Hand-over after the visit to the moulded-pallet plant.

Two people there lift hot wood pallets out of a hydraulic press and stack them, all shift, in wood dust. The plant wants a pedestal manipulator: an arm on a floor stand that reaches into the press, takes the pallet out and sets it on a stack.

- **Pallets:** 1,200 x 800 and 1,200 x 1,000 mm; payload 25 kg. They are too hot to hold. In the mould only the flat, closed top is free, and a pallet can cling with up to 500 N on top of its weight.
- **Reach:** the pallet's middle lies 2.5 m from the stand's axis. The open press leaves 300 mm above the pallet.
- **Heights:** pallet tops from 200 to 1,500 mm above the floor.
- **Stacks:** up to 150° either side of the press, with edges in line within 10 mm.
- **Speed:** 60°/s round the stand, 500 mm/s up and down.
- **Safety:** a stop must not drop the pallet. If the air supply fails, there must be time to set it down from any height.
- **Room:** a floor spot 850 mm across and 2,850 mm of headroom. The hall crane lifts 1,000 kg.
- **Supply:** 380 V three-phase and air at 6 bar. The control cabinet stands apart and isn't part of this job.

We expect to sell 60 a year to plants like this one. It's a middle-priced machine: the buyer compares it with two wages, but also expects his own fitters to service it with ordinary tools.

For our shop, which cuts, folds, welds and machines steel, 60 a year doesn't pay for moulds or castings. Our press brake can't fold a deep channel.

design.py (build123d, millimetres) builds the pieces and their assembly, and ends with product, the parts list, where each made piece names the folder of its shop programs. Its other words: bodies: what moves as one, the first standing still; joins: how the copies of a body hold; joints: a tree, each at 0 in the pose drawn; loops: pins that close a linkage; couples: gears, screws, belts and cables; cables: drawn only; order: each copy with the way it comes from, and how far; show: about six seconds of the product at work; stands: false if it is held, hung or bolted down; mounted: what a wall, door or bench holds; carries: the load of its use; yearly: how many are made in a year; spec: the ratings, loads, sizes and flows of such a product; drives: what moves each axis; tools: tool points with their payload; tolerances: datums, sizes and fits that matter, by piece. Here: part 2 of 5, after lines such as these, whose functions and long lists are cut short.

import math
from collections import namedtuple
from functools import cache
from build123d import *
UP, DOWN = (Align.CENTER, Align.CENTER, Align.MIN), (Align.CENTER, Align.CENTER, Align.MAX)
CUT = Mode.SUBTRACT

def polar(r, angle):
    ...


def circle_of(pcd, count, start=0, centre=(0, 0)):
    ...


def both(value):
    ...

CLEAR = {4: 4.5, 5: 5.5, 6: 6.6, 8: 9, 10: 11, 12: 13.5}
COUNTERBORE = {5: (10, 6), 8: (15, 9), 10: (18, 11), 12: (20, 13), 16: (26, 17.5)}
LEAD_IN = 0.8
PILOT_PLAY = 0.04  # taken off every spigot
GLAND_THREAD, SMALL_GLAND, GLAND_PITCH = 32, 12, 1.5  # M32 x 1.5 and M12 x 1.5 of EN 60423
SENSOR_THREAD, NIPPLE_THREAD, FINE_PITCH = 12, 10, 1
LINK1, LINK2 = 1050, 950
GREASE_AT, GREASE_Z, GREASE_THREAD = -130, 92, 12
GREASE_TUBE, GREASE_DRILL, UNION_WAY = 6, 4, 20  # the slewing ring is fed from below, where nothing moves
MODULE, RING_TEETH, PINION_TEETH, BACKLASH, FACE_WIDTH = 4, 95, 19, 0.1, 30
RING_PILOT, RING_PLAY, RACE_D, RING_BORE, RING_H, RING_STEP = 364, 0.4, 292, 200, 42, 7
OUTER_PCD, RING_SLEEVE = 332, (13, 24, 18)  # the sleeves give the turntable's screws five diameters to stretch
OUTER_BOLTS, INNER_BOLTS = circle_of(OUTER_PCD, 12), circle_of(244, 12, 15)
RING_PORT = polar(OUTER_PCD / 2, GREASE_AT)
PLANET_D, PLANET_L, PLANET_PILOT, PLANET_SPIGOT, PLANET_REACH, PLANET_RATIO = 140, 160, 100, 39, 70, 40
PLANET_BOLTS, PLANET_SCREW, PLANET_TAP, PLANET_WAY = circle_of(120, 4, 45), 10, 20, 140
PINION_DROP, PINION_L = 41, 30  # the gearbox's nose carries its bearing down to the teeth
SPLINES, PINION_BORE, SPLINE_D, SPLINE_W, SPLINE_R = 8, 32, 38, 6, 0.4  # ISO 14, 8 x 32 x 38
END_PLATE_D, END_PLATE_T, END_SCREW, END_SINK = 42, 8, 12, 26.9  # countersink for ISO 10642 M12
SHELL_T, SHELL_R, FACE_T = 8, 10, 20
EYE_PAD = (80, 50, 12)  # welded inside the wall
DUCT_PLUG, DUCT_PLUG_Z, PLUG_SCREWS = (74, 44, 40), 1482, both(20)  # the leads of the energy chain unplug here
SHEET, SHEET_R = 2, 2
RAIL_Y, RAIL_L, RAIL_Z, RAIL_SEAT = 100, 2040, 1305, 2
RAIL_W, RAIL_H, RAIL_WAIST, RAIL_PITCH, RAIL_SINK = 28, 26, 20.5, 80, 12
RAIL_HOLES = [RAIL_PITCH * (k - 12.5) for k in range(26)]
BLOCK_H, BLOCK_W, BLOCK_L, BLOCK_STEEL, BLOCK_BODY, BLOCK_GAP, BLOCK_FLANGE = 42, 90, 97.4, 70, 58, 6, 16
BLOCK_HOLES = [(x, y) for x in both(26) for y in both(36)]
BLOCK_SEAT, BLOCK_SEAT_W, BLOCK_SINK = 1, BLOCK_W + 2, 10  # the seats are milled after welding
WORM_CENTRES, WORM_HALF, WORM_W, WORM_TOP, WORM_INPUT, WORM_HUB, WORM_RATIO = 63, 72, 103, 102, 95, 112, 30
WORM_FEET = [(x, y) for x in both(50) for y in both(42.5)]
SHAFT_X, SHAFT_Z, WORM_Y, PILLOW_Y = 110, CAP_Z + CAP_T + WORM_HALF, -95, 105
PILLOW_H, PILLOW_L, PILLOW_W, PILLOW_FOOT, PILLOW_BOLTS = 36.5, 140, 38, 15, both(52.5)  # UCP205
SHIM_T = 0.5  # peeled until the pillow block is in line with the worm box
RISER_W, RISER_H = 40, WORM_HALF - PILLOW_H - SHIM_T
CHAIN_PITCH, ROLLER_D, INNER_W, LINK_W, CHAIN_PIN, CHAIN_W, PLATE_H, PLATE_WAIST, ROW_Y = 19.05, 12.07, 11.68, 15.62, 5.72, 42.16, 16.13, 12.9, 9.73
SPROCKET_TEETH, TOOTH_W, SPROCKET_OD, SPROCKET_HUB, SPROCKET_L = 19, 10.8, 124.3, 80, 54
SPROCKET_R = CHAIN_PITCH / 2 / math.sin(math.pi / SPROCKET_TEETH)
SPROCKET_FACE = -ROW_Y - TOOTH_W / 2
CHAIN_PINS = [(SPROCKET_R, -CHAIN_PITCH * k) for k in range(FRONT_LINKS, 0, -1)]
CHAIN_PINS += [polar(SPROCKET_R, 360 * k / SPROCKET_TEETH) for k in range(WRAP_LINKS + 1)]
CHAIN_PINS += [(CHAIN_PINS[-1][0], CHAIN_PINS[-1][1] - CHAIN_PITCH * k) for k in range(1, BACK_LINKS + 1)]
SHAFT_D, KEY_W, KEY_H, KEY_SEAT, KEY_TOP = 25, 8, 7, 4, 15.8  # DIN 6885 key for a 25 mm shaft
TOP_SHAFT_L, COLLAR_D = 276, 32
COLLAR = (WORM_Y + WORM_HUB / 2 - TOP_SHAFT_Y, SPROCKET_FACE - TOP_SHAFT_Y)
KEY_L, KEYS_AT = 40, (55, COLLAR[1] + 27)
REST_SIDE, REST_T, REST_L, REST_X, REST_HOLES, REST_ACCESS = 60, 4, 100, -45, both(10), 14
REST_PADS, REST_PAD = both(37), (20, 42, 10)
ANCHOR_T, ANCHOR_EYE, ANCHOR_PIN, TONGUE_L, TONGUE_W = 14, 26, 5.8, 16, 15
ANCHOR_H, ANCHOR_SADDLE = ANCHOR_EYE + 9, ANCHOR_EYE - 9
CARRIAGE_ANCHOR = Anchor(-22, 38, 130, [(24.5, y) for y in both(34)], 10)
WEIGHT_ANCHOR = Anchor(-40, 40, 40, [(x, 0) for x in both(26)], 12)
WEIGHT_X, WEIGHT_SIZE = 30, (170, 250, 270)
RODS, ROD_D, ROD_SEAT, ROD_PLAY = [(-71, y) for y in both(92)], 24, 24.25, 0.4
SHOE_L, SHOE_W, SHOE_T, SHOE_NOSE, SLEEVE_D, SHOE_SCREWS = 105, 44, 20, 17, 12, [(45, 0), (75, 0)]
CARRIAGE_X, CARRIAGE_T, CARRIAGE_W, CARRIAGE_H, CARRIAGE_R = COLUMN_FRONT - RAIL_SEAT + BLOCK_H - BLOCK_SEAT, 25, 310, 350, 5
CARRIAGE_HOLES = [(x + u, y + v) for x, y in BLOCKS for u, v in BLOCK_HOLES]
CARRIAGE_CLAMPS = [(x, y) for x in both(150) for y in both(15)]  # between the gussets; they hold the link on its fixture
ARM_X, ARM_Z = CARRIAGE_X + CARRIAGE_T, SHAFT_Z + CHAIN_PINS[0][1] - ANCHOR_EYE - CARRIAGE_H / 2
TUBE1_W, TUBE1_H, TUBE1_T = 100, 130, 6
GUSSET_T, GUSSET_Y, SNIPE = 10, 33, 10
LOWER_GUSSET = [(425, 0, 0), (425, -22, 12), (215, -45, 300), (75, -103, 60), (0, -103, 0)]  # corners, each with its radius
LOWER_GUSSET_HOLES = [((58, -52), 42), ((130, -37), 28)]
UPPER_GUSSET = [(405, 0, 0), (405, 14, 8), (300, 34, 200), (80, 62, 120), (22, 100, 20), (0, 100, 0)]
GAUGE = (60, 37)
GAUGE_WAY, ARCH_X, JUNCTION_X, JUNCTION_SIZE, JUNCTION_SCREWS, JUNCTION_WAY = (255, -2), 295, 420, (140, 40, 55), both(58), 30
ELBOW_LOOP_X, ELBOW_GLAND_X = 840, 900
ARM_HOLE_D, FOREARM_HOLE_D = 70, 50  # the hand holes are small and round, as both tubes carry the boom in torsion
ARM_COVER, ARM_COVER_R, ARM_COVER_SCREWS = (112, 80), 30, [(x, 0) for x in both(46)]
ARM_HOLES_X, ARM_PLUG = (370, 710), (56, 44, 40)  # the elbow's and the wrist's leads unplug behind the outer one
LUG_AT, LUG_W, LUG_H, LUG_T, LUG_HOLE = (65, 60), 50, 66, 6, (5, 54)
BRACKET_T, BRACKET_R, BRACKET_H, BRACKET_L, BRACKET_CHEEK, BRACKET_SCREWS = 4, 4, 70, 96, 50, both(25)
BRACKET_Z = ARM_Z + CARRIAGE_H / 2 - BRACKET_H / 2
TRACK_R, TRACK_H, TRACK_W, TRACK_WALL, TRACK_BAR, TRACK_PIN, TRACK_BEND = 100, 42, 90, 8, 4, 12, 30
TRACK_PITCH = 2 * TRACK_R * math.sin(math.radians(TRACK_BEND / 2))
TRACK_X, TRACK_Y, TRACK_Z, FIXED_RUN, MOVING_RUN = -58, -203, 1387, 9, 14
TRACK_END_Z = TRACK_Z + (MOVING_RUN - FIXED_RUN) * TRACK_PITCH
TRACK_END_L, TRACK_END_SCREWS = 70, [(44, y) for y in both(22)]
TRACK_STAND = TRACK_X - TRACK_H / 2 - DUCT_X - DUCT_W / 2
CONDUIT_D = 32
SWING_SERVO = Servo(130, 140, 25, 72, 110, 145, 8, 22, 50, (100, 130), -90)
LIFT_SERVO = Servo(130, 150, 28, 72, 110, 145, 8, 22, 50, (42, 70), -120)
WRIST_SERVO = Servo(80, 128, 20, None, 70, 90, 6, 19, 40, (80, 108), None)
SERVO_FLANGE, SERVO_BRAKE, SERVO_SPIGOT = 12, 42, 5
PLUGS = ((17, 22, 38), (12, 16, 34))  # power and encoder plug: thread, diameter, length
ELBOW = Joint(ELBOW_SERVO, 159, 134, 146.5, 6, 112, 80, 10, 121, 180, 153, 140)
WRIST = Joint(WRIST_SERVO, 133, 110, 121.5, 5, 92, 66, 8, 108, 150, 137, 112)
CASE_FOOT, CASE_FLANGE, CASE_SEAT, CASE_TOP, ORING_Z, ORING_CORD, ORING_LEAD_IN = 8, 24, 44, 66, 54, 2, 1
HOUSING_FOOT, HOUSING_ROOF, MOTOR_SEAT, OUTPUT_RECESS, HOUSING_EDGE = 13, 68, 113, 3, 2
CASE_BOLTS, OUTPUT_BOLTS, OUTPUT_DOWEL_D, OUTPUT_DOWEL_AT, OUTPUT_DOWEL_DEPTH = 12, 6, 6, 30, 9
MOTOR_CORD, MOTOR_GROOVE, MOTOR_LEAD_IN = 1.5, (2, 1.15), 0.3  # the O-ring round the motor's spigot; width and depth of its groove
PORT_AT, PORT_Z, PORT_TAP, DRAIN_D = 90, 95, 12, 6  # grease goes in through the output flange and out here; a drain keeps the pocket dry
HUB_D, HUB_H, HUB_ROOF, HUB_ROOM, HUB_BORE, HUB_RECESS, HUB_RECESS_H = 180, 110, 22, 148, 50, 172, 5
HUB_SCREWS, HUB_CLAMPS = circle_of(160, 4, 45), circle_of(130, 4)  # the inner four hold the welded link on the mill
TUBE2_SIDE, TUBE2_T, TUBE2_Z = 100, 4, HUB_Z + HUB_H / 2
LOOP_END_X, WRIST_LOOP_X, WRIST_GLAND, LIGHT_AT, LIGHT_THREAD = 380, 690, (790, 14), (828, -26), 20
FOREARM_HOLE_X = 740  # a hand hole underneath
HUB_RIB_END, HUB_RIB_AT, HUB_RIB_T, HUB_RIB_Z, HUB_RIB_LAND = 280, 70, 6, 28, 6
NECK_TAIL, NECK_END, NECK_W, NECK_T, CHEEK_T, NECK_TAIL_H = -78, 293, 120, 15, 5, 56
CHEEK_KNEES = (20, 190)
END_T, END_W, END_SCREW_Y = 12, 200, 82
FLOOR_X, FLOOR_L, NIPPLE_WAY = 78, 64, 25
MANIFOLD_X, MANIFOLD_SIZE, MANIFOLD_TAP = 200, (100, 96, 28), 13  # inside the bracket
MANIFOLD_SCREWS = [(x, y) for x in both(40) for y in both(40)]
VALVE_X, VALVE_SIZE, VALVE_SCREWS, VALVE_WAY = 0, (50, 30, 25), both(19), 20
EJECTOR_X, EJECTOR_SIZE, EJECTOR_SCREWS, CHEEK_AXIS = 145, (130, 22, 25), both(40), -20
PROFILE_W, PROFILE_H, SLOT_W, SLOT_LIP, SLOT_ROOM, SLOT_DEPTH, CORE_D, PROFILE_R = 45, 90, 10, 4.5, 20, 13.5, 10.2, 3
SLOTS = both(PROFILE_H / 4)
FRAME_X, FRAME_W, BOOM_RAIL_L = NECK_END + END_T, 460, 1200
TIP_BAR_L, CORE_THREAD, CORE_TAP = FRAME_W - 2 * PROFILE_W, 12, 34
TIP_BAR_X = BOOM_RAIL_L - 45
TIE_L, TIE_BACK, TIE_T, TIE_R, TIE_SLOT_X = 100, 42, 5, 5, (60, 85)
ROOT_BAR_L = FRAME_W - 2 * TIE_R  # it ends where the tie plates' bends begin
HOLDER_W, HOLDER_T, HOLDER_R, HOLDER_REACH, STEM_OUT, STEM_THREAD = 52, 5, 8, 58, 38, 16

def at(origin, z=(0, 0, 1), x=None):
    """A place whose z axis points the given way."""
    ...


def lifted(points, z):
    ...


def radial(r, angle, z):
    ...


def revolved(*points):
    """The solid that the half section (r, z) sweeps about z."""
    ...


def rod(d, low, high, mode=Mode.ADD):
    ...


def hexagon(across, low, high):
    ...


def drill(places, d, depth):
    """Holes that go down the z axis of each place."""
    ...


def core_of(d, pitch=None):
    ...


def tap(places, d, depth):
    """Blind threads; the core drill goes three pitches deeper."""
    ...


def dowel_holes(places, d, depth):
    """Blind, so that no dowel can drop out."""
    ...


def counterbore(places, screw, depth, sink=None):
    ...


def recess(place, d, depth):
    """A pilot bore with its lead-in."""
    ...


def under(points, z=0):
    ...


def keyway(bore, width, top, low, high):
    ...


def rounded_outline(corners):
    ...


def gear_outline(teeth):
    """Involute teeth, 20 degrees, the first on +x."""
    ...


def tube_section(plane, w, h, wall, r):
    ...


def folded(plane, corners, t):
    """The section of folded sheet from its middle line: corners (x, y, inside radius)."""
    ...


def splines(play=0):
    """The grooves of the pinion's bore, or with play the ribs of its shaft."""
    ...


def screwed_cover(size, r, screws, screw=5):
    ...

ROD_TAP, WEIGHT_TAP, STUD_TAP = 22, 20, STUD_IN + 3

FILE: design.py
WEIGHT_SHOE_HOLES = [(x + u - WEIGHT_X, y + v) for x, y in RODS for u, v in SHOE_SCREWS]
WEIGHT_ANCHOR_HOLES = [(SHAFT_X + CHAIN_PINS[-1][0] + x - WEIGHT_X, y) for x, y in WEIGHT_ANCHOR.holes]


def make_counterweight():
    with BuildPart() as weight:
        Box(*WEIGHT_SIZE, align=DOWN)
        tap(lifted(WEIGHT_SHOE_HOLES, 0) + under(WEIGHT_SHOE_HOLES, -WEIGHT_SIZE[2]), 8, WEIGHT_TAP)
        tap(lifted(WEIGHT_ANCHOR_HOLES, 0), WEIGHT_ANCHOR.screw, STUD_TAP)
    return weight.part


def make_guide_shoe():
    with BuildPart() as shoe:
        with Locations((SHOE_L / 2 - SHOE_NOSE, 0)):
            Box(SHOE_L, SHOE_W, SHOE_T, align=UP)
        recess(Pos(0, 0, SHOE_T), ROD_D + ROD_PLAY, SHOE_T)
        drill(lifted(SHOE_SCREWS, SHOE_T), SLEEVE_D + 0.1, SHOE_T)
    return shoe.part


def chain_anchor(a):
    with BuildPart() as anchor:
        with Locations(((a.front + a.back) / 2, 0)):
            Box(a.back - a.front, a.width, ANCHOR_T, align=UP)
        with Locations(*[(0, y) for y in both(ROW_Y)]):
            Box(TONGUE_L, TONGUE_W, ANCHOR_H, align=UP)
        with Locations((0, 0, ANCHOR_T)):
            Box(TONGUE_L, 2 * ROW_Y, ANCHOR_SADDLE - ANCHOR_T, align=UP)
        drill(lifted(a.holes, ANCHOR_T), CLEAR[a.screw], ANCHOR_T)
        drill([at((0, CHAIN_W / 2, ANCHOR_EYE), (0, 1, 0))], ANCHOR_PIN, CHAIN_W)
    return anchor.part


def make_chain_anchor():
    return chain_anchor(CARRIAGE_ANCHOR)


def make_take_up_anchor():
    return chain_anchor(WEIGHT_ANCHOR)


SHAFT_END_TAP, SHAFT_CENTRE = 20, 5
TOP_SHAFT_R = (SHAFT_D - 0.02) / 2


def make_top_shaft():
    r, c = TOP_SHAFT_R, LEAD_IN
    with BuildPart() as shaft:
        add(revolved((0, 0), (r - c, 0), (r, c), (r, COLLAR[0]), (COLLAR_D / 2, COLLAR[0]), (COLLAR_D / 2, COLLAR[1]), (r, COLLAR[1]),
                     (r, TOP_SHAFT_L - c), (r - c, TOP_SHAFT_L),
                     (SHAFT_CENTRE / math.sqrt(3), TOP_SHAFT_L), (0, TOP_SHAFT_L - SHAFT_CENTRE)))
        with BuildSketch(Plane.YZ.offset(SHAFT_D / 2 - KEY_SEAT)):
            with Locations(*[(0, z) for z in KEYS_AT]):
                SlotOverall(KEY_L, KEY_W, rotation=90)
        extrude(amount=KEY_H, mode=CUT)
        tap(under([(0, 0)]), END_SCREW, SHAFT_END_TAP)
    return shaft.part


def make_bearing_riser():
    with BuildPart() as riser:
        Box(PILLOW_L, RISER_W, RISER_H, align=UP)
        drill([(x, 0, RISER_H) for x in PILLOW_BOLTS], CLEAR[10], RISER_H)
    return riser.part


def make_motor_rest():
    with BuildPart() as rest:
        extrude(tube_section(Plane.YZ, REST_SIDE, REST_SIDE, REST_T, 2 * REST_T), amount=REST_L / 2, both=True)
        drill([(x, 0, REST_SIDE / 2) for x in REST_HOLES], REST_ACCESS, REST_T)
        drill([(x, 0, 0) for x in REST_HOLES], CLEAR[6], REST_SIDE)
    return rest.part


# Carriage and link 1

CARRIAGE_ANCHOR_HOLES = [at((CARRIAGE_H / 2, y, SHAFT_X + SPROCKET_R + x - CARRIAGE_X), (1, 0, 0)) for x, y in CARRIAGE_ANCHOR.holes]
CARRIAGE_SIDE_HOLES = [at((BRACKET_Z - ARM_Z + x, CARRIAGE_W / 2, CARRIAGE_T / 2), (0, 1, 0)) for x in BRACKET_SCREWS]
CARRIAGE_TAPS = {10: 20, 6: 12}


def carriage_outline():
    with BuildSketch() as outline:
        RectangleRounded(CARRIAGE_H, CARRIAGE_W, CARRIAGE_R)
    return outline.sketch


def make_carriage_plate():
    """x points up."""
    with BuildPart() as plate:
        extrude(carriage_outline(), amount=CARRIAGE_T)
        with Locations(*[(0, y) for y in both(RAIL_Y)]):
            Box(CARRIAGE_H, BLOCK_SEAT_W, BLOCK_SEAT, align=UP, mode=CUT)
        counterbore(lifted(CARRIAGE_HOLES, CARRIAGE_T), 10, CARRIAGE_T, BLOCK_SINK)
        drill(lifted(CARRIAGE_CLAMPS, CARRIAGE_T), CLEAR[6], CARRIAGE_T)
        tap(CARRIAGE_ANCHOR_HOLES, 10, CARRIAGE_TAPS[10])
        tap(CARRIAGE_SIDE_HOLES, 6, CARRIAGE_TAPS[6])
    return plate.part


def coped(d, width, wall):
    """How far from a housing's axis a coped tube is sawn: its side walls just touch."""
    return math.sqrt((d / 2) ** 2 - (width / 2 - wall) ** 2)


TUBE1_END = LINK1 - coped(ELBOW.housing, TUBE1_W, TUBE1_T)
TUBE1_GLANDS = [at((x, 0, TUBE1_H / 2)) for x in (ARCH_X, ELBOW_GLAND_X)] + [at((ELBOW_LOOP_X, TUBE1_W / 2, 0), (0, 1, 0))]
TUBE1_SCREWS = [at((JUNCTION_X + x, 0, TUBE1_H / 2)) for x in JUNCTION_SCREWS]
TUBE1_WAY, TUBE1_SMALL_GLAND = Pos(JUNCTION_X, 0, TUBE1_H / 2), Pos(*GAUGE_WAY, TUBE1_H / 2)
TUBE1_HOLES = [at((x, TUBE1_W / 2, 0), (0, 1, 0), (1, 0, 0)) for x in ARM_HOLES_X]
TUBE1_SIDE_SCREWS = [hole * Pos(*p) for hole in TUBE1_HOLES for p in ARM_COVER_SCREWS]
TUBE1_SIDE_SCREWS += [at((ARM_HOLES_X[1], -TUBE1_W / 2, z), (0, -1, 0)) for z in PLUG_SCREWS]


def make_upper_arm_tube():
    with BuildPart() as tube:
        extrude(tube_section(Plane.YZ.offset(ARM_X), TUBE1_W, TUBE1_H, TUBE1_T, 2 * TUBE1_T), amount=TUBE1_END - ARM_X)
        with Locations((LINK1, 0)):
            Cylinder(ELBOW.housing / 2, TUBE1_H, mode=CUT)
        drill(TUBE1_GLANDS, GLAND_THREAD, TUBE1_T)
        drill(TUBE1_HOLES, ARM_HOLE_D, TUBE1_T)
        drill(TUBE1_SCREWS + TUBE1_SIDE_SCREWS, 5, TUBE1_T)
        drill([TUBE1_WAY], JUNCTION_WAY, TUBE1_T)
        drill([TUBE1_SMALL_GLAND], SMALL_GLAND, TUBE1_T)
    return tube.part


def make_arm_cover():
    return screwed_cover(ARM_COVER, ARM_COVER_R, ARM_COVER_SCREWS)


def make_lower_gusset():
    with BuildPart() as gusset:
        extrude(rounded_outline([(0, -SNIPE, 0), (SNIPE, 0, 0), *LOWER_GUSSET]), amount=GUSSET_T, dir=(0, 0, 1))
        for (x, y), d in LOWER_GUSSET_HOLES:
            drill([(x, y, GUSSET_T)], d, GUSSET_T)
    return gusset.part


def make_upper_gusset():
    with BuildPart() as gusset:
        extrude(rounded_outline([(0, SNIPE, 0), (SNIPE, 0, 0), *UPPER_GUSSET]), amount=GUSSET_T, dir=(0, 0, 1))
        drill(lifted([GAUGE], GUSSET_T), NIPPLE_THREAD, GUSSET_T)
    return gusset.part


def housing_inside(j):
    """The bore from the foot up to the motor's seat, and the motor's pocket from the top down: (r, z)."""
    c, room, pilot, spigot = LEAD_IN, j.flange / 2 + 1, j.body / 2, j.servo.pilot / 2
    groove, floor = spigot + MOTOR_GROOVE[0], MOTOR_SEAT - MOTOR_GROOVE[1]
    bore = [(room + c, HOUSING_FOOT), (room, HOUSING_FOOT + c), (room, CASE_SEAT), (pilot + ORING_LEAD_IN, CASE_SEAT),
            (pilot, CASE_SEAT + ORING_LEAD_IN / math.tan(math.radians(30))), (pilot, HOUSING_ROOF), (spigot, HOUSING_ROOF),
            (spigot, floor - MOTOR_LEAD_IN)]
    return bore, [(j.pocket / 2 + c, j.top), (j.pocket / 2, j.top - c), (j.pocket / 2, MOTOR_SEAT), (groove, MOTOR_SEAT), (groove, floor),
                  (spigot + MOTOR_LEAD_IN, floor)]


def housing_ports(j):
    """The grease outlet and the pocket's drain."""
    return [radial(j.housing / 2, PORT_AT, z) for z in (PORT_Z, MOTOR_SEAT + DRAIN_D / 2 + 0.5)]


HOUSING_TAP, MOTOR_TAP = 14, 16


def joint_housing(j):
    bore, pocket = housing_inside(j)
    (port, drain), r, e = housing_ports(j), j.housing / 2, HOUSING_EDGE
    with BuildPart() as housing:
        add(revolved(*bore, *pocket[::-1], (r - e, j.top), (r, j.top - e), (r, HOUSING_FOOT + e), (r - e, HOUSING_FOOT)))
        tap(under(circle_of(j.pcd, CASE_BOLTS), CASE_SEAT), j.screw, HOUSING_TAP)
        tap(lifted(circle_of(j.servo.pcd, 4, 45), MOTOR_SEAT), j.servo.screw, MOTOR_TAP)
        drill([port], NIPPLE_THREAD, PORT_TAP)
        drill([port], core_of(NIPPLE_THREAD, FINE_PITCH), r)
        drill([drain], DRAIN_D, r)
    return housing.part


# The elbow motor's screw holes go through, for the tie rods that hold the welded link on the mill; their nuts lie in the pockets
TIE_ROD_HOLES, TIE_ROD_POCKET, TIE_ROD_TAP = circle_of(ELBOW.servo.pcd, 4, 45), (13, 6), 26


def make_elbow_housing():
    mouths = lifted(TIE_ROD_HOLES, MOTOR_SEAT)
    with BuildPart() as housing:
        add(joint_housing(ELBOW))
        drill(mouths, core_of(ELBOW.servo.screw), MOTOR_SEAT - HOUSING_ROOF)
        drill(mouths, ELBOW.servo.screw, TIE_ROD_TAP)
        dowel_holes(mouths + under(TIE_ROD_HOLES, HOUSING_ROOF), *TIE_ROD_POCKET)
    return housing.part


def make_conduit_lug():
    with BuildPart() as lug:
        extrude(rounded_outline([(-LUG_W / 2, 0, 0), (LUG_W / 2, 0, 0), (LUG_W / 2, LUG_H, 6), (-LUG_W / 2, LUG_H, 6)]), amount=LUG_T,
                dir=(0, 0, 1))
        drill(lifted([LUG_HOLE], LUG_T), CLEAR[6], LUG_T)
    return lug.part


BRACKET_X = TRACK_X + 2 * TRACK_R + TRACK_H / 2 + TRACK_STAND
BRACKET_FOLD = [(ARM_X - BRACKET_X, -BRACKET_T / 2, 0), (BRACKET_T / 2, -BRACKET_T / 2, BRACKET_R),
                (BRACKET_T / 2, -BRACKET_L, BRACKET_R), (-BRACKET_CHEEK, -BRACKET_L, 0)]
BRACKET_TRACK_HOLES = [(TRACK_Y + y + CARRIAGE_W / 2, TRACK_END_Z + x - BRACKET_Z) for x, y in TRACK_END_SCREWS]


def make_track_bracket():
    """x = 0 is the energy chain's back, y = 0 the carriage plate's edge."""
    t = BRACKET_T
    with BuildPart() as bracket:
        extrude(folded(Plane.XY, BRACKET_FOLD, t), amount=BRACKET_H / 2, both=True)
        drill([at((CARRIAGE_X + CARRIAGE_T / 2 - BRACKET_X, 0, z), (0, 1, 0)) for z in BRACKET_SCREWS], CLEAR[6], t)
        drill([at((t, y, z), (1, 0, 0)) for y, z in BRACKET_TRACK_HOLES], CLEAR[5], t)
    return bracket.part


# Link 2

def output_holes(j):
    """The screws and the dowel of a reducer's output flange."""
    return circle_of(j.output_pcd, OUTPUT_BOLTS), [polar(j.output_pcd / 2, OUTPUT_DOWEL_AT)]


HUB_BELOW = [(HUB_RECESS / 2, 0), (HUB_RECESS / 2, HUB_RECESS_H), (HUB_ROOM / 2, HUB_RECESS_H), (HUB_ROOM / 2, HUB_H - HUB_ROOF),
             (HUB_BORE / 2, HUB_H - HUB_ROOF)]
HUB_ABOVE = [(ELBOW.output / 2 + LEAD_IN, HUB_H), (ELBOW.output / 2, HUB_H - LEAD_IN), (ELBOW.output / 2, HUB_H - OUTPUT_RECESS),
             (HUB_BORE / 2, HUB_H - OUTPUT_RECESS)]
HUB_TAP = 10


def make_elbow_hub():
    screws, dowel = output_holes(ELBOW)
    r, e = HUB_D / 2, HOUSING_EDGE
    with BuildPart() as hub:
        add(revolved(*HUB_BELOW, *HUB_ABOVE[::-1], (r - e, HUB_H), (r, HUB_H - e), (r, e), (r - e, 0)))
        drill(lifted(screws, HUB_H), CLEAR[ELBOW.output_screw], HUB_ROOF)
        drill(lifted(HUB_CLAMPS, HUB_H), CLEAR[6], HUB_ROOF)
        dowel_holes(lifted(dowel, HUB_H - OUTPUT_RECESS), OUTPUT_DOWEL_D, OUTPUT_DOWEL_DEPTH)
        tap(under(HUB_SCREWS, HUB_RECESS_H), 4, HUB_TAP)
    return hub.part


def make_hub_cover():
    with BuildPart() as cover:
        rod(HUB_RECESS - 1, 0, SHEET)
        drill(lifted(HUB_SCREWS, SHEET), CLEAR[4], SHEET)
    return cover.part


TUBE2_SPAN = (coped(HUB_D, TUBE2_SIDE, TUBE2_T), LINK2 - coped(WRIST.housing, TUBE2_SIDE, TUBE2_T))
TUBE2_GLANDS = [(LOOP_END_X, 0), (WRIST_LOOP_X, 0), WRIST_GLAND]
TUBE2_HOLE = at((FOREARM_HOLE_X, 0, -TUBE2_SIDE / 2), (0, 0, -1), (1, 0, 0))
TUBE2_SCREWS = [TUBE2_HOLE * Pos(*p) for p in ARM_COVER_SCREWS]


def make_forearm_tube():
    with BuildPart() as tube:
        extrude(tube_section(Plane.YZ.offset(TUBE2_SPAN[0]), TUBE2_SIDE, TUBE2_SIDE, TUBE2_T, 2 * TUBE2_T),
                amount=TUBE2_SPAN[1] - TUBE2_SPAN[0])
        Cylinder(HUB_D / 2, TUBE2_SIDE, mode=CUT)
        with Locations((LINK2, 0)):
            Cylinder(WRIST.housing / 2, TUBE2_SIDE, mode=CUT)
        drill(lifted(TUBE2_GLANDS, TUBE2_SIDE / 2), GLAND_THREAD, TUBE2_T)
        drill(lifted([LIGHT_AT], TUBE2_SIDE / 2), LIGHT_THREAD, TUBE2_T)
        drill([TUBE2_HOLE], FOREARM_HOLE_D, TUBE2_T)
        drill(TUBE2_SCREWS, 5, TUBE2_T)
    return tube.part


def make_hub_rib():
    """It lies flat between the hub and the side of the tube, and is sniped clear of their weld."""
    r, y = HUB_D / 2, TUBE2_SIDE / 2
    with BuildPart() as rib:
        with BuildSketch():
            Polygon((r, y), (HUB_RIB_END, y), (HUB_RIB_END, y + HUB_RIB_LAND), polar(r + HUB_RIB_LAND, HUB_RIB_AT), polar(r - SNIPE, HUB_RIB_AT),
                    (r - 3 * SNIPE, y + SNIPE), align=None)
            Circle(r, mode=CUT)
        extrude(amount=HUB_RIB_T)
    return rib.part


def make_wrist_housing():
    return joint_housing(WRIST)


# Boom

NECK_MANIFOLD_HOLES = [(MANIFOLD_X + x, y) for x, y in MANIFOLD_SCREWS]


def make_neck_plate():
    screws, dowel = output_holes(WRIST)
    with BuildPart() as plate:
        with Locations(((NECK_TAIL + NECK_END) / 2, 0)):
            Box(NECK_END - NECK_TAIL, NECK_W, NECK_T, align=UP)
        recess(Pos(0, 0, NECK_T), WRIST.output, OUTPUT_RECESS)
        drill(lifted(screws, NECK_T), CLEAR[WRIST.output_screw], NECK_T)
        drill([(0, 0, NECK_T)], NIPPLE_WAY, NECK_T)
        drill(lifted(NECK_MANIFOLD_HOLES, NECK_T), CLEAR[6], NECK_T)
        dowel_holes(lifted(dowel, NECK_T - OUTPUT_RECESS), OUTPUT_DOWEL_D, OUTPUT_DOWEL_DEPTH)
    return plate.part


CHEEK_TAIL, CHEEK_DEEP = NECK_TAIL_H - NECK_T, PROFILE_H - NECK_T
CHEEK_SCREWS = [(VALVE_X + x, CHEEK_AXIS) for x in VALVE_SCREWS] + [(EJECTOR_X + x, CHEEK_AXIS) for x in EJECTOR_SCREWS]


def make_neck_cheek():
    with BuildPart() as cheek:
        extrude(rounded_outline([(NECK_TAIL, 0, 0), (NECK_TAIL, -CHEEK_TAIL, 0), (CHEEK_KNEES[0], -CHEEK_TAIL, 40),
                                 (CHEEK_KNEES[1], -CHEEK_DEEP, 40), (NECK_END, -CHEEK_DEEP, 0), (NECK_END, 0, 0)]), amount=CHEEK_T,
                dir=(0, 0, 1))
        drill([(VALVE_X, CHEEK_AXIS, CHEEK_T)], VALVE_WAY, CHEEK_T)
        drill(lifted(CHEEK_SCREWS, CHEEK_T), 4, CHEEK_T)
    return cheek.part


def make_neck_tail():
    with BuildPart() as tail:
        Box(NECK_W - 2 * CHEEK_T, CHEEK_TAIL, CHEEK_T, align=UP)
    return tail.part


def make_neck_floor():
    with BuildPart() as floor:
        Box(FLOOR_L, NECK_W - 2 * CHEEK_T, CHEEK_T, align=UP)
        drill([(0, 0, CHEEK_T)], GLAND_THREAD, CHEEK_T)
    return floor.part


END_HOLES = [(x, y) for x in both(END_SCREW_Y) for y in SLOTS]


def make_neck_end():
    with BuildPart() as end:
        Box(END_W, PROFILE_H, END_T, align=UP)
        drill(lifted(END_HOLES, END_T), CLEAR[8], END_T)
    return end.part

def profile_points():
    """The section's outline, and its hollows but for the two core bores."""
    w, h = PROFILE_W / 2, PROFILE_H / 2
    half = [(SLOT_W / 2, 0), (SLOT_W / 2, SLOT_LIP), (SLOT_ROOM / 2, SLOT_LIP), (SLOT_ROOM / 2, SLOT_DEPTH - 4),
            (SLOT_ROOM / 2 - 3.5, SLOT_DEPTH)]
    slot = [(-a, d) for a, d in half] + half[::-1]
    side = [(a, d - h) for a, d in slot] + [(w, -h)] + [(w - d, y + a) for y in SLOTS for a, d in slot] + [(w, h)]
    box = lambda x, y, a, b: [(x - a, y - b), (x + a, y - b), (x + a, y + b), (x - a, y + b)]
    return side + [(-x, -y) for x, y in side], [box(0, 0, w - 2, 10.5)] + [box(x, y, 4, 4) for x in both(w - 6.5) for y in both(h - 6.5)]


def core_mouths(length):
    return [at((x, 0, z), (way, 0, 0)) for x, way in ((0, -1), (length, 1)) for z in SLOTS]


def profile_bar(length, tapped=()):
    """It runs along x from 0; tapped: the mouths of its core bores that take a screw."""
    outline, hollows = profile_points()
    with BuildPart() as bar:
        with BuildSketch(Plane.YZ):
            add(rounded_outline([(x, y, PROFILE_R * (abs(x * y) == PROFILE_W * PROFILE_H / 4)) for x, y in outline]))
            for hollow in hollows:
                Polygon(*hollow, align=None, mode=CUT)
            with Locations(*[(0, y) for y in SLOTS]):
                Circle(CORE_D / 2, mode=CUT)
        extrude(amount=length)
        if tapped:
            drill(tapped, CORE_THREAD, CORE_TAP)
    return bar.part


ROOT_SCREW_HOLES = [at((ROOT_BAR_L / 2 + x, PROFILE_W / 2, z), (0, 1, 0)) for x in both((FRAME_W - PROFILE_W) / 2) for z in SLOTS]


def make_root_bar():
    with BuildPart() as bar:
        add(profile_bar(ROOT_BAR_L))
        drill(ROOT_SCREW_HOLES, CLEAR[CORE_THREAD], PROFILE_W)
    return bar.part


def make_tip_bar():
    return profile_bar(TIP_BAR_L, core_mouths(TIP_BAR_L))


TIP_SCREW_HOLES, TIP_SCREW_SINK = [at((TIP_BAR_X, PROFILE_W / 2, z), (0, 1, 0)) for z in SLOTS], SLOT_DEPTH + 1
RAIL_CORES = core_mouths(BOOM_RAIL_L)[:len(SLOTS)]


def make_boom_rail():
    with BuildPart() as rail:
        add(profile_bar(BOOM_RAIL_L, RAIL_CORES))
        drill(TIP_SCREW_HOLES, CLEAR[CORE_THREAD], PROFILE_W)
        drill(TIP_SCREW_HOLES, COUNTERBORE[CORE_THREAD][0], TIP_SCREW_SINK)
    return rail.part


TIE_FOLD = [(TIE_L, TIE_T / 2, 0), (-TIE_T / 2, TIE_T / 2, TIE_R), (-TIE_T / 2, -TIE_BACK, 0)]
TIE_CORE_HOLES = [at((-TIE_T, y, -PROFILE_W / 2), (-1, 0, 0)) for y in SLOTS]
TIE_SLOT_HOLES = [(x, y) for x in TIE_SLOT_X for y in SLOTS]


def make_tie_plate():
    """It wraps the frame's corner. Two screws go through its heel and the root bar into the rail's cores, and carry the rail's moment."""
    with BuildPart() as plate:
        extrude(folded(Plane.XZ, TIE_FOLD, TIE_T), amount=PROFILE_H / 2, both=True)
        drill(TIE_CORE_HOLES, CLEAR[CORE_THREAD], TIE_T)
        drill(lifted(TIE_SLOT_HOLES, TIE_T), CLEAR[8], TIE_T)
    return plate.part


HOLDER_FOOT = -PROFILE_H / 2 - HOLDER_T
HOLDER_FOLD = [(HOLDER_T / 2, PROFILE_H / 2, 0), (HOLDER_T / 2, HOLDER_FOOT + HOLDER_T / 2, HOLDER_R),
               (HOLDER_REACH, HOLDER_FOOT + HOLDER_T / 2, 0)]


def make_cup_holder():
    """x = 0 lies on the profile, z = 0 at its middle."""
    t = HOLDER_T
    with BuildPart() as holder:
        extrude(folded(Plane.XZ, HOLDER_FOLD, t), amount=HOLDER_W / 2, both=True)
        drill([at((t, 0, z), (1, 0, 0)) for z in SLOTS], CLEAR[8], t)
        drill([(STEM_OUT, 0, HOLDER_FOOT + t)], STEM_THREAD + 0.5, t)
    return holder.part


# Bought: screws, nuts and pins

def cap_screw(d, length):  # ISO 4762
    head, key = {4: (7, 3), 5: (8.5, 4), 6: (10, 5), 8: (13, 6), 10: (16, 8), 12: (18, 10)}[d]
    with BuildPart() as screw:
        add(revolved((0, -length), (d / 2 - 0.6, -length), (d / 2, 0.6 - length), (d / 2, 0), (head / 2, 0), (head / 2, 0.9 * d),
                     (head / 2 - 0.09 * d, d), (0, d)))
        with BuildSketch(Plane.XY.offset(d)):
            RegularPolygon(key / 2, 6, major_radius=False)
        extrude(amount=-0.55 * d, mode=CUT)
    return screw.part


def button_screw(d, length):  # ISO 7380
    head, high, key = {4: (7.6, 2.2, 2.5), 5: (9.5, 2.75, 3), 6: (10.5, 3.3, 4), 8: (14, 4.4, 5), 10: (17.5, 5.5, 6), 12: (21, 6.6, 8)}[d]
    with BuildPart() as screw:
        add(revolved((0, -length), (d / 2 - 0.6, -length), (d / 2, 0.6 - length), (d / 2, 0), (head / 2, 0), (head / 2, 0.15 * high),
                     (0.45 * head, 0.4 * high), (0.2 * head + 0.1 * d, high), (0, high)))
        with BuildSketch(Plane.XY.offset(high)):
            RegularPolygon(key / 2, 6, major_radius=False)
        extrude(amount=-0.6 * high, mode=CUT)
    return screw.part


def countersunk_screw(d, length):  # ISO 10642
    with BuildPart() as screw:
        add(revolved((0, -length), (0.4 * d, -length), (d / 2, d / 10 - length), (d / 2, -0.62 * d), (1.12 * d, 0), (0, 0)))
        with BuildSketch():
            RegularPolygon(0.3 * d, 6, major_radius=False)
        extrude(amount=-0.44 * d, mode=CUT)
    return screw.part


def set_screw(d, length):  # ISO 4026
    with BuildPart() as screw:
        add(revolved((0, -length), (d / 2 - 0.6, -length), (d / 2, 0.6 - length), (d / 2, 0), (0, 0)))
        with BuildSketch():
            RegularPolygon(d / 4, 6, major_radius=False)
        extrude(amount=-d / 2, mode=CUT)
    return screw.part


def hex_bolt(d, length):  # ISO 4017
    with BuildPart() as bolt:
        add(revolved((0, -length), (d / 2 - 0.6, -length), (d / 2, 0.6 - length), (d / 2, 0), (0, 0)))
        hexagon(1.5 * d, 0, 0.625 * d)
    return bolt.part


def threaded_rod(d, length):  # DIN 976
    return revolved((0, -length), (d / 2 - 0.6, -length), (d / 2, 0.6 - length), (d / 2, 0), (0, 0))


def nut(d, across, high):  # ISO 4032, ISO 4035
    with BuildPart() as part:
        hexagon(across, 0, high)
        rod(d, 0, high, CUT)
    return part.part


def washer(bore, d, t):
    return revolved((bore / 2, 0), (d / 2, 0), (d / 2, t), (bore / 2, t))


def dowel(d, length):  # ISO 2338
    c = d / 10
    return revolved((0, 0), (d / 2 - c, 0), (d / 2, c), (d / 2, length - c), (d / 2 - c, length), (0, length))


def buffer(d, high, stud, stud_l):
    return revolved((0, -stud_l), (stud / 2, -stud_l), (stud / 2, 0), (d / 2, 0), (d / 2, high - d / 10), (0.4 * d, high), (0, high))


def make_key():  # DIN 6885 A
    with BuildPart() as key:
        with BuildSketch():
            SlotOverall(KEY_L, KEY_W)
        extrude(amount=KEY_H)
    return key.part


EYE_STUD = SHELL_T + EYE_PAD[2]


def make_eye_bolt():
    with BuildPart() as bolt:
        add(revolved((0, -EYE_STUD), (5, -EYE_STUD), (6, 1 - EYE_STUD), (6, 0), (15, 0), (15, 4.5), (3.4, 10), (0, 10)))
        with Locations(Location((0, 0, 26.5), (90, 0, 0))):
            Torus(20.5, 5.5)
    return bolt.part


TAPER_PLUG_L, NIPPLE_STUD = {10: 8, 16: 10}, 5.5


def taper_plug(d):
    with BuildPart() as part:
        rod(d, -TAPER_PLUG_L[d], 0)
        with BuildSketch():
            RegularPolygon(d / 4, 6, major_radius=False)
        extrude(amount=-TAPER_PLUG_L[d] / 2, mode=CUT)
    return part.part


def make_grease_nipple():  # DIN 71412 A
    with BuildPart() as nipple:
        rod(NIPPLE_THREAD, -NIPPLE_STUD, 0)
        hexagon(11, 0, 3)
        add(revolved((0, 3), (3, 3), (2.45, 4.4), (2.45, 5.8), (3.25, 6.8), (3.25, 7.9), (1.6, 10.5), (0, 10.5)))
        rod(2.5, -NIPPLE_STUD, 3, CUT)
    return nipple.part


def make_slot_nut():
    """M8 for the 10 mm slot; its shoulders lie on z = 0."""
    half = [(4.85, 1.8), (4.85, 0), (7.5, 0), (7.5, -5), (5, -7.5)]
    with BuildPart() as part:
        with BuildSketch(Plane.YZ):
            Polygon(*half, *[(-y, z) for y, z in half[::-1]], align=None)
        extrude(amount=11, both=True)
        Cylinder(4, 20, mode=CUT)
    return part.part


def make_bearing_shim():
    with BuildPart() as shim:
        Box(PILLOW_L, PILLOW_W, SHIM_T, align=UP)
        drill([(x, 0, SHIM_T) for x in PILLOW_BOLTS], CLEAR[10], SHIM_T)
    return shim.part


def make_rest_pad():
    with BuildPart() as pad:
        Box(*REST_PAD, align=UP)
    return pad.part


# Bought: servo motors. The flange's face is z = 0, the shaft points to -z, the sockets stand on +x

def servo_section(s, low):
    with BuildSketch(Plane.XY.offset(low)) as section:
        Rectangle(s.frame, s.frame)
        corner = s.pcd / 2 / math.sqrt(2) - s.screw
        with Locations(*[(x, y) for x in both(corner + 20) for y in both(corner + 20)]):  # room for the screws and their driver
            RectangleRounded(40, 40, s.screw, mode=CUT)
    return section.sketch


def servo_sockets(s):
    """Where the power plug and the encoder plug seat."""
    if s.aim is None:
        return [at((s.frame / 2 + 6, 0.17 * s.frame * (s is WRIST_SERVO) * -1, z), (1, 0, 0)) for z in s.sockets]
    return [Pos(s.frame / 2 + 16, 0, z) * Rot(-s.aim, 0, 0) * Pos(0, 0, 14) for z in s.sockets]


def servo_stator(s):
    with BuildPart() as stator:
        with BuildSketch():
            Rectangle(s.frame, s.frame)
            Circle(s.pcd / 2 + s.screw + 2, mode=Mode.INTERSECT)
        extrude(amount=SERVO_FLANGE)
        extrude(servo_section(s, SERVO_FLANGE), amount=s.body - SERVO_BRAKE - SERVO_FLANGE)
        rod(s.pilot - PILOT_PLAY, -SERVO_SPIGOT, 0)
        with Locations((s.frame / 2, 0, s.sockets[0] - 22)):
            Box(3, 0.6 * s.frame, s.sockets[1] - s.sockets[0] + 34, align=(Align.MIN, Align.CENTER, Align.MIN))
        for place, z, (thread, d, _) in zip(servo_sockets(s), s.sockets, PLUGS):
            if s.aim is not None:
                with Locations(at((s.frame / 2, 0, z), (1, 0, 0))):
                    rod(d - 3, 0, 16 + d / 2 - 3)
            with Locations(place):
                rod(d - 2, -6 if s.aim is None else -20, 0)
                rod(thread, 0, 8)
        rod(0.5 * s.frame + 1, 16, s.body - SERVO_BRAKE - 10, CUT)
        rod(s.shaft + 3.06, -SERVO_SPIGOT, s.body, CUT)
        drill(lifted(circle_of(s.pcd, 4, 45), SERVO_FLANGE), CLEAR[s.screw], SERVO_FLANGE)
    return stator.part


def servo_brake(s):
    with BuildPart() as brake:
        extrude(servo_section(s, s.body - SERVO_BRAKE), amount=SERVO_BRAKE)
        chamfer(brake.faces().sort_by(Axis.Z)[-1].outer_wire().edges(), 1.5)
        rod(0.6 * s.frame + 1, s.body - 30, s.body - 24, CUT)
        rod(s.shaft + 3.06, 0, s.body, CUT)
    return brake.part


def servo_encoder(s):
    with BuildPart() as encoder:
        if s.cap_d:
            rod(s.cap_d, s.body, s.body + s.cap)
        else:
            extrude(servo_section(s, s.body), amount=s.cap)
        chamfer(encoder.faces().sort_by(Axis.Z)[-1].edges(), 2)
        rod(42, s.body, s.body + 12, CUT)
    return encoder.part


def servo_rotor(s):
    with BuildPart() as rotor:
        add(revolved((0, -s.reach), (s.shaft / 2 - 1, -s.reach), (s.shaft / 2 - 0.01, 1 - s.reach), (s.shaft / 2 - 0.01, -7),
                     (s.shaft / 2 + 1.5, -7), (s.shaft / 2 + 1.5, s.body + 4), (0, s.body + 4)))
        rod(0.5 * s.frame, 16.05, s.body - SERVO_BRAKE - 10.05)  # magnets
        rod(0.6 * s.frame, s.body - 29.5, s.body - 24.5)  # brake disc
        rod(38, s.body + 4, s.body + 6)  # code disc
        with Locations((s.shaft / 2 - 3.5, 0, 3 - s.reach)):  # its key
            Box(6, 6, s.reach - 14, align=(Align.MIN, Align.CENTER, Align.MIN))
        rod(6, -s.reach, 18 - s.reach, CUT)
    return rotor.part


def motor_bore(s, face):
    """The keyed bore that takes the shaft of a servo whose flange lies at z = face."""
    keyway(s.shaft, 6.02, s.shaft / 2 + 2.8, face - s.reach, face)


def plug(thread, d, length):
    with BuildPart() as part:
        add(revolved((0, 0), (d / 2, 0), (d / 2, 14), (d / 2 - 1.5, 14), (d / 2 - 1.5, length - 8), (d / 2 - 4, length), (0, length)))
        rod(thread, 0, 9, CUT)
    return part.part


# Bought: slewing ring and planetary gearbox

RACE_Z = (RING_H + RING_STEP) / 2


def make_slewing_outer():
    r = (RACE_D - RING_PLAY) / 2 + 0.07
    with BuildPart() as ring:
        rod(RING_PILOT - RING_PLAY, 0, RING_H)
        add(revolved((0, 0), (r, 0), (r, RACE_Z - 10), (r + 10, RACE_Z), (r, RACE_Z + 10), (r, RING_H), (0, RING_H)), mode=CUT)
        counterbore(lifted(OUTER_BOLTS, RING_H), 12, RING_H)
        drill(under([RING_PORT]), NIPPLE_THREAD, PORT_TAP)  # the grease port, and its way to the rollers
        drill(under([RING_PORT]), GREASE_DRILL, RACE_Z + GREASE_DRILL)
        drill([radial(OUTER_PCD / 2, GREASE_AT, RACE_Z)], GREASE_DRILL - 1, (OUTER_PCD - RACE_D) / 2)
        extrude(Pos(0, 0, RING_H) * Face(gear_outline(RING_TEETH).outer_wire(), [Wire.make_circle(RING_PILOT / 2 - 2)]), amount=FACE_WIDTH,
                dir=(0, 0, -1))
    return ring.part


def make_slewing_inner():
    r, top = (RACE_D - RING_PLAY) / 2, RING_H + RING_STEP
    with BuildPart() as ring:
        add(revolved((RING_BORE / 2, RING_STEP), (r, RING_STEP), (r, RACE_Z - 10), (r + 10, RACE_Z), (r, RACE_Z + 10), (r, top - 0.5),
                     (r - 0.5, top), (RING_BORE / 2, top)))
        drill(lifted(INNER_BOLTS, top), CLEAR[12], RING_H)
    return ring.part


def make_planet_case():
    s = SWING_SERVO
    with BuildPart() as case:
        rod(PLANET_D, 0, PLANET_L - 35)
        rod(PLANET_PILOT - PILOT_PLAY, -PLANET_SPIGOT, 0)
        with BuildSketch(Plane.XY.offset(PLANET_L)):
            RectangleRounded(s.frame, s.frame, 12)
        extrude(amount=-35)
        rod(50.06, -PLANET_SPIGOT, 40, CUT)
        rod(110, 40, 97, CUT)
        rod(44.06, 97, PLANET_L, CUT)
        recess(Pos(0, 0, PLANET_L), s.pilot, SERVO_SPIGOT + 1)
        drill(lifted(circle_of(s.pcd, 4, 45), PLANET_L), s.screw, 20)
        drill(under(PLANET_BOLTS), PLANET_SCREW, PLANET_TAP)
    return case.part


def make_planet_output():
    tip = -PLANET_REACH
    with BuildPart() as output:
        rod(PINION_BORE - 0.02, tip, -PINION_DROP)
        extrude(Pos(0, 0, tip) * splines(0.03), amount=PLANET_REACH - PINION_DROP, dir=(0, 0, 1))
        rod(50, -PINION_DROP, 40.05)
        rod(108, 40.05, 95)  # planet carrier
        rod(17, 60, 95, CUT)
        rod(END_SCREW, tip, tip + 28, CUT)
    return output.part


def make_planet_input():
    with BuildPart() as hub:
        rod(16, 60.05, 99)  # sun gear
        rod(44, 99, PLANET_L - 7)
        motor_bore(SWING_SERVO, PLANET_L)
    return hub.part


# Bought: worm box. z is its output axis, the worm lies along x above it at y = WORM_CENTRES

WORM_AXIS = at((-WORM_INPUT, WORM_CENTRES, 0), (-1, 0, 0), (0, 0, 1))


def make_worm_case():
    s, side = LIFT_SERVO, WORM_W / 2
    with BuildPart() as case:
        with BuildSketch():
            with Locations((0, (WORM_TOP - WORM_HALF) / 2)):
                RectangleRounded(2 * WORM_HALF, WORM_TOP + WORM_HALF, 10)
        extrude(amount=side, both=True)
        with BuildSketch(Plane.XY.offset(side - 8), Plane.XY.offset(-side)):  # sunk side walls round the bearing bosses
            with Locations((0, (WORM_TOP - WORM_HALF) / 2 + 6)):
                RectangleRounded(2 * WORM_HALF - 18, WORM_TOP + WORM_HALF - 32, 8)
            Circle(58, mode=CUT)
        extrude(amount=8, mode=CUT)
        with Locations(*[(WORM_HALF, y, 0) for y in range(-50, 21, 14)]):  # cooling fins
            Box(12, 7, 66, mode=CUT)
        with Locations(WORM_AXIS):
            rod(88, WORM_HALF - WORM_INPUT - 1, -15)
            with Locations((0, 0, -15)):
                Box(s.frame, s.frame, 15, align=UP)
            rod(60, -WORM_INPUT - WORM_HALF - 4, -WORM_INPUT - WORM_HALF + 1)
            rod(36.06, -WORM_INPUT - 62, 0, CUT)
        recess(WORM_AXIS, s.pilot, SERVO_SPIGOT + 1)
        drill([WORM_AXIS * Pos(*p) for p in circle_of(s.pcd, 4, 45)], s.screw, 15)
        rod(104, -18, 18, CUT)
        rod(40.06, -side, side, CUT)
        drill([at((x, -WORM_HALF, z), (0, -1, 0)) for x, z in WORM_FEET], 8, 16)
        drill([at((WORM_HALF, y, z), (1, 0, 0)) for y in (-55, -41, 71, 85) for z in both(42.5)], 7, 8)  # spare mounting holes
        with BuildSketch(Plane.XY.offset(side - 8)):  # oil level plug
            with Locations((0, WORM_TOP - 26)):
                RegularPolygon(8.5, 6, major_radius=False)
        extrude(amount=7)
    return case.part


def make_worm_cover():
    with BuildPart() as cover:
        add(revolved((29, 0), (56, 0), (56, 3), (55, 4), (29, 4)))
        drill(lifted(circle_of(95, 8, 22.5), 4), 10, 4)
    return cover.part


def make_worm_breather():
    with BuildPart() as breather:
        hexagon(19, 0, 8)
        add(revolved((0, 8), (6, 8), (6, 20), (15, 20), (15, 27), (11, 31), (0, 31)))
    return breather.part


def make_worm_wheel():
    with BuildPart() as wheel:
        rod(40, -WORM_HUB / 2, WORM_HUB / 2)
        rod(98, -17.95, 17.95)
        keyway(SHAFT_D, KEY_W + 0.02, KEY_TOP, -WORM_HUB / 2, WORM_HUB / 2)
        recess(at((0, 0, -WORM_HUB / 2), (0, 0, -1)), SHAFT_D, 2)
    return wheel.part


def make_worm():
    with BuildPart() as worm:
        rod(36, -58, -7)
        rod(26, -WORM_INPUT - 45, -58)
        rod(36, -WORM_INPUT - 61.95, -WORM_INPUT - 45)
        motor_bore(LIFT_SERVO, 0)
    return worm.part


# Bought: pillow block, sprocket, roller chain, rails

def make_pillow_housing():
    """The shaft lies along y."""
    with BuildPart() as housing:
        with BuildSketch():
            RectangleRounded(PILLOW_L, PILLOW_W, 11)
        extrude(amount=PILLOW_FOOT)
        with BuildSketch(Plane.XZ):
            with Locations((0, PILLOW_H)):
                Circle(34.5)
            Polygon((-38, 8), (38, 8), (34.4, PILLOW_H), (-34.4, PILLOW_H), align=None)
        extrude(amount=13, both=True)
        with Locations(at((0, 0, PILLOW_H), (0, 1, 0))):
            rod(33.76, -20, 20, CUT)
            rod(44.06, -5.03, 5.03, CUT)
        with Locations(Pos(0, 0, PILLOW_H) * Rot(0, 40, 0)):  # grease nipple
            rod(6, 33, 42)
        drill([(x, 0, PILLOW_FOOT) for x in PILLOW_BOLTS], 13, PILLOW_FOOT)
    return housing.part


PILLOW_SET = [(a, 16.3) for a in (210, 330)]


def make_pillow_ring():
    with BuildPart() as ring:
        rod(33.7, -14.3, 19.8)
        rod(44, -5, 5)
        rod(SHAFT_D, -15, 20, CUT)
        drill([radial(17, a, z) for a, z in PILLOW_SET], 6, 6)
    return ring.part


SPROCKET_SET_Z = SPROCKET_FACE + SPROCKET_L - 12


def make_sprocket():
    seat, tip = 0.51 * ROLLER_D, SPROCKET_OD / 2 + 1
    with BuildSketch() as gap:
        with Locations((SPROCKET_R, 0)):
            Circle(seat)
        Polygon((SPROCKET_R - 3.3, -5.2), (tip, -9.2), (tip, 9.2), (SPROCKET_R - 3.3, 5.2), align=None)
    with BuildPart() as sprocket:
        with BuildSketch(*[Plane.XY.offset(z - TOOTH_W / 2) for z in both(ROW_Y)]):
            Circle(SPROCKET_OD / 2)
            with PolarLocations(0, SPROCKET_TEETH):
                add(gap.sketch, mode=CUT)
        extrude(amount=TOOTH_W)
        rod(SPROCKET_HUB, SPROCKET_FACE, SPROCKET_FACE + SPROCKET_L)
        keyway(SHAFT_D, KEY_W + 0.02, KEY_TOP, SPROCKET_FACE, SPROCKET_FACE + SPROCKET_L)
        recess(at((0, 0, SPROCKET_FACE), (0, 0, -1)), SHAFT_D, 2)
        drill([radial(SPROCKET_HUB / 2, 90, SPROCKET_SET_Z)], 8, SPROCKET_HUB / 2 - 5)
    return sprocket.part


def make_lift_chain():
    """It lies in the xy plane, with the sprocket's axis at the origin; both ends are connecting links."""
    pins = [(x, 0) for x in both(CHAIN_PITCH / 2)]
    with BuildSketch() as plate:
        SlotCenterToCenter(CHAIN_PITCH, PLATE_H)
        with Locations(*[(0, y) for y in both((PLATE_WAIST + CHAIN_PITCH) / 2)]):
            Circle(CHAIN_PITCH / 2, mode=CUT)
    with BuildPart() as inner:
        for z in (-LINK_W / 2, INNER_W / 2):
            extrude(Pos(0, 0, z) * plate.sketch, amount=(LINK_W - INNER_W) / 2)
        with Locations(*pins):
            Cylinder(ROLLER_D / 2, INNER_W)
            Cylinder(CHAIN_PIN / 2 + 0.04, LINK_W, mode=CUT)
    with BuildPart() as outer:
        for z, t in ((-18.49, 1.8), (0, 3.74), (18.49, 1.8)):
            extrude(Pos(0, 0, z - t / 2) * plate.sketch, amount=t)
        with Locations(*pins):
            Cylinder(CHAIN_PIN / 2, CHAIN_W)
    places = [Location(((a[0] + b[0]) / 2, (a[1] + b[1]) / 2, 0), math.degrees(math.atan2(b[1] - a[1], b[0] - a[0])))
              for a, b in zip(CHAIN_PINS, CHAIN_PINS[1:])]
    links = [outer.solid().moved(p) for p in places[::2]]
    links += [inner.solid().moved(p * Pos(0, 0, z)) for p in places[1::2] for z in both(ROW_Y)]
    return Part(Compound(links).wrapped)


def rail_section(play):
    w, n, h = RAIL_W / 2 + play, RAIL_WAIST / 2 + play, RAIL_H
    half = [(w, -play), (w, 0.45 * h), (n, 0.58 * h), (n, 0.68 * h), (w, 0.8 * h), (w, 0.95 * h + play), (w - 0.05 * h, h + play)]
    with BuildSketch(Plane.YZ) as section:
        Polygon(*half, *[(-y, z) for y, z in half[::-1]], align=None)
    return section.sketch


def make_rail():
    with BuildPart() as rail:
        extrude(rail_section(0), amount=RAIL_L / 2, both=True)
        drill([(x, 0, RAIL_H) for x in RAIL_HOLES], CLEAR[8], RAIL_H)
        drill([(x, 0, RAIL_H) for x in RAIL_HOLES], 14, RAIL_SINK)
    return rail.part


def make_block():
    with BuildPart() as block:
        with Locations((0, 0, BLOCK_H)):
            Box(BLOCK_STEEL, BLOCK_BODY, BLOCK_H - BLOCK_GAP, align=DOWN)
            Box(BLOCK_STEEL, BLOCK_W, BLOCK_FLANGE, align=DOWN)
        with Locations((0, 0, BLOCK_GAP)):  # end caps with their seals
            Box(BLOCK_L, BLOCK_BODY - 2, BLOCK_H - BLOCK_GAP - 2, align=UP)
        extrude(rail_section(0.08), amount=BLOCK_L, both=True, mode=CUT)
        drill(lifted(BLOCK_HOLES, BLOCK_H), 10, BLOCK_FLANGE)
    return block.part


# Bought: cycloidal reducers. The output face is z = 0

def carrier_outline(j, play):
    r = j.output / 2 + play
    return [(r, 0), (r, 20 - play), (r + 5, 20 - play), (r + 5, 28 + play), (r, 28 + play), (r, 40 - play), (r + 5, 40 - play),
            (r + 5, 48 + play), (r, 48 + play), (r, CASE_TOP - 4)]


def reducer_case(j):
    r = (j.body - PILOT_PLAY) / 2
    with BuildPart() as case:
        add(revolved((0, CASE_FOOT), (r, CASE_FOOT), (r, CASE_FLANGE), (j.flange / 2, CASE_FLANGE), (j.flange / 2, CASE_SEAT),
                     (r, CASE_SEAT), (r, CASE_TOP - 1), (r - 1, CASE_TOP), (0, CASE_TOP)))
        add(revolved((0, 0), *carrier_outline(j, 0.03), (j.output / 2 + 0.03, CASE_TOP), (0, CASE_TOP)), mode=CUT)
        rod(j.output + 14, CASE_FOOT, CASE_FOOT + 8, CUT)
        with Locations((0, 0, ORING_Z - 1.35)):
            add(washer(j.body - 3.2, j.body + 2, 2.7), mode=CUT)
        drill(lifted(circle_of(j.pcd, CASE_BOLTS), CASE_SEAT), CLEAR[j.screw], CASE_SEAT - CASE_FLANGE)
    return case.part


OUTPUT_TAP = 20


def reducer_output(j):
    screws, pin = output_holes(j)
    with BuildPart() as output:
        add(revolved((0, 0), (j.output / 2 - 0.6, 0), ((j.output - PILOT_PLAY) / 2, 0.6), *carrier_outline(j, -PILOT_PLAY / 2)[1:],
                     (0, CASE_TOP - 4)))
        rod(17, 30, CASE_TOP, CUT)
        drill(under([(0, 0)]), NIPPLE_THREAD, PORT_TAP)
        rod(6, 0, 30, CUT)
        with Locations(at((0, 0, 28), (1, 0, 0))):  # the grease ways through the carrier
            Cylinder(3, 48, mode=CUT)
        drill([(x, 0, CASE_TOP) for x in both(22)], 8, CASE_TOP - 24)
        drill(under(screws), j.output_screw, OUTPUT_TAP)
        drill(under(pin), OUTPUT_DOWEL_D, 12)
    return output.part


def reducer_seal(j):
    r = j.output / 2
    return revolved((r - 0.8, 5), (r + 2, 2), (r + 2, 0), (r + 7.2, 0), (r + 7.2, 7), (r + 5.5, 7), (r + 5.5, 2.5), (r + 3.5, 2.5),
                    (r + 1.5, 7), (r - 0.8, 7))


SUN_Z = 42


def reducer_input(j):
    s = j.servo
    with BuildPart() as gear:
        rod(16, SUN_Z, CASE_TOP - 2)
        rod(s.shaft + 14, CASE_TOP - 2, MOTOR_SEAT - 7)
        motor_bore(s, MOTOR_SEAT)
        rod(CLEAR[6], SUN_Z, MOTOR_SEAT, CUT)
    return gear.part


def o_ring(j):
    with BuildPart() as ring:
        Torus(j.body / 2 - 3.2 / 2 + ORING_CORD / 2, ORING_CORD / 2)
    return ring.part


def motor_o_ring(j):
    with BuildPart() as ring:
        Torus((j.servo.pilot + MOTOR_CORD) / 2, MOTOR_CORD / 2)
    return ring.part


# Bought: energy chain. Pivots lie along y; a link runs along x from its pins to its eyes

def track_cheeks(outer, x, reach):
    """One layer of both side plates: round about the pivot at x, and drawn out by reach."""
    skin = TRACK_WALL / 2 - 0.15
    starts = (-TRACK_W / 2, TRACK_W / 2 - skin) if outer else (TRACK_WALL - TRACK_W / 2 - skin, TRACK_W / 2 - TRACK_WALL)
    with BuildPart() as cheeks:
        with BuildSketch(*[Plane.XZ.offset(y) for y in starts]):
            with Locations((x, 0)):
                Circle(TRACK_H / 2)
            with Locations((x + reach / 2, 0)):
                Rectangle(abs(reach), TRACK_H)
            with Locations((x + math.copysign(TRACK_PITCH, reach), 0)):
                if abs(reach) < TRACK_PITCH:
                    Circle(TRACK_H / 2 + 0.4, mode=CUT)
            if outer:
                with Locations((x, 0)):
                    Circle(TRACK_PIN / 2 + 0.1, mode=CUT)
        extrude(amount=skin)
        if not outer:
            with Locations(*[at((x, y, 0), (0, y, 0)) for y in both(TRACK_W / 2 - TRACK_WALL)]):
                rod(TRACK_PIN, 0, TRACK_WALL - 0.5)
    return cheeks.part


def make_track_link():
    with BuildPart() as link:
        add(track_cheeks(False, 0, TRACK_PITCH - 9))
        add(track_cheeks(True, TRACK_PITCH, 9 - TRACK_PITCH))
        with Locations(*[(TRACK_PITCH / 2, y, 0) for y in both((TRACK_W - TRACK_WALL) / 2)]):
            Box(8, TRACK_WALL, TRACK_H)
        with Locations(*[(TRACK_PITCH / 2, 0, z) for z in both((TRACK_H - TRACK_BAR) / 2)]):
            Box(24, TRACK_W - 2 * TRACK_WALL + 1, TRACK_BAR)
    return link.part


def track_end(outer):
    """It runs along x from its pivot, and its foot lies on the -z side."""
    with BuildPart() as end:
        add(track_cheeks(outer, 0, TRACK_END_L))
        with Locations(((TRACK_END_L + 24) / 2, 0, 0)):
            Box(TRACK_END_L - 24, TRACK_W, TRACK_H)
            with Locations((0, 0, TRACK_BAR)):
                Box(TRACK_END_L, TRACK_W - 2 * TRACK_WALL, TRACK_H, mode=CUT)
            with Locations((0, 0, -TRACK_H / 2)):
                Box(TRACK_END_L - 24, TRACK_W - 2 * TRACK_WALL, TRACK_STAND, align=DOWN)
    return end.part


def make_track_fixed_end():
    with BuildPart() as end:
        add(track_end(True))
        drill(lifted(TRACK_END_SCREWS, 0), CLEAR[5], TRACK_H)
    return end.part


def make_track_moving_end():
    with BuildPart() as end:
        add(track_end(False))
        with Locations(at((TRACK_END_L, 0, 0), (1, 0, 0), (0, 1, 0))):  # the socket of the conduit
            Box(TRACK_W, TRACK_H, 4, align=UP)
            rod(TRACK_H, 4, 18)
            rod(CONDUIT_D + 0.5, 0, 18, CUT)
        drill(lifted(TRACK_END_SCREWS, 0), 5, TRACK_H)
    return end.part


# Bought: fittings. z = 0 seats on the wall, the thread points to -z

FITTING_R, FITTING_NUT, FITTING_BORE = 42, 24, 28


def conduit_mouth(angle):
    """Where the conduit leaves a fitting that turns by angle toward +x."""
    return Pos(FITTING_R, 0, 6) * Rot(0, angle, 0) * Pos(-FITTING_R, 0, FITTING_NUT)
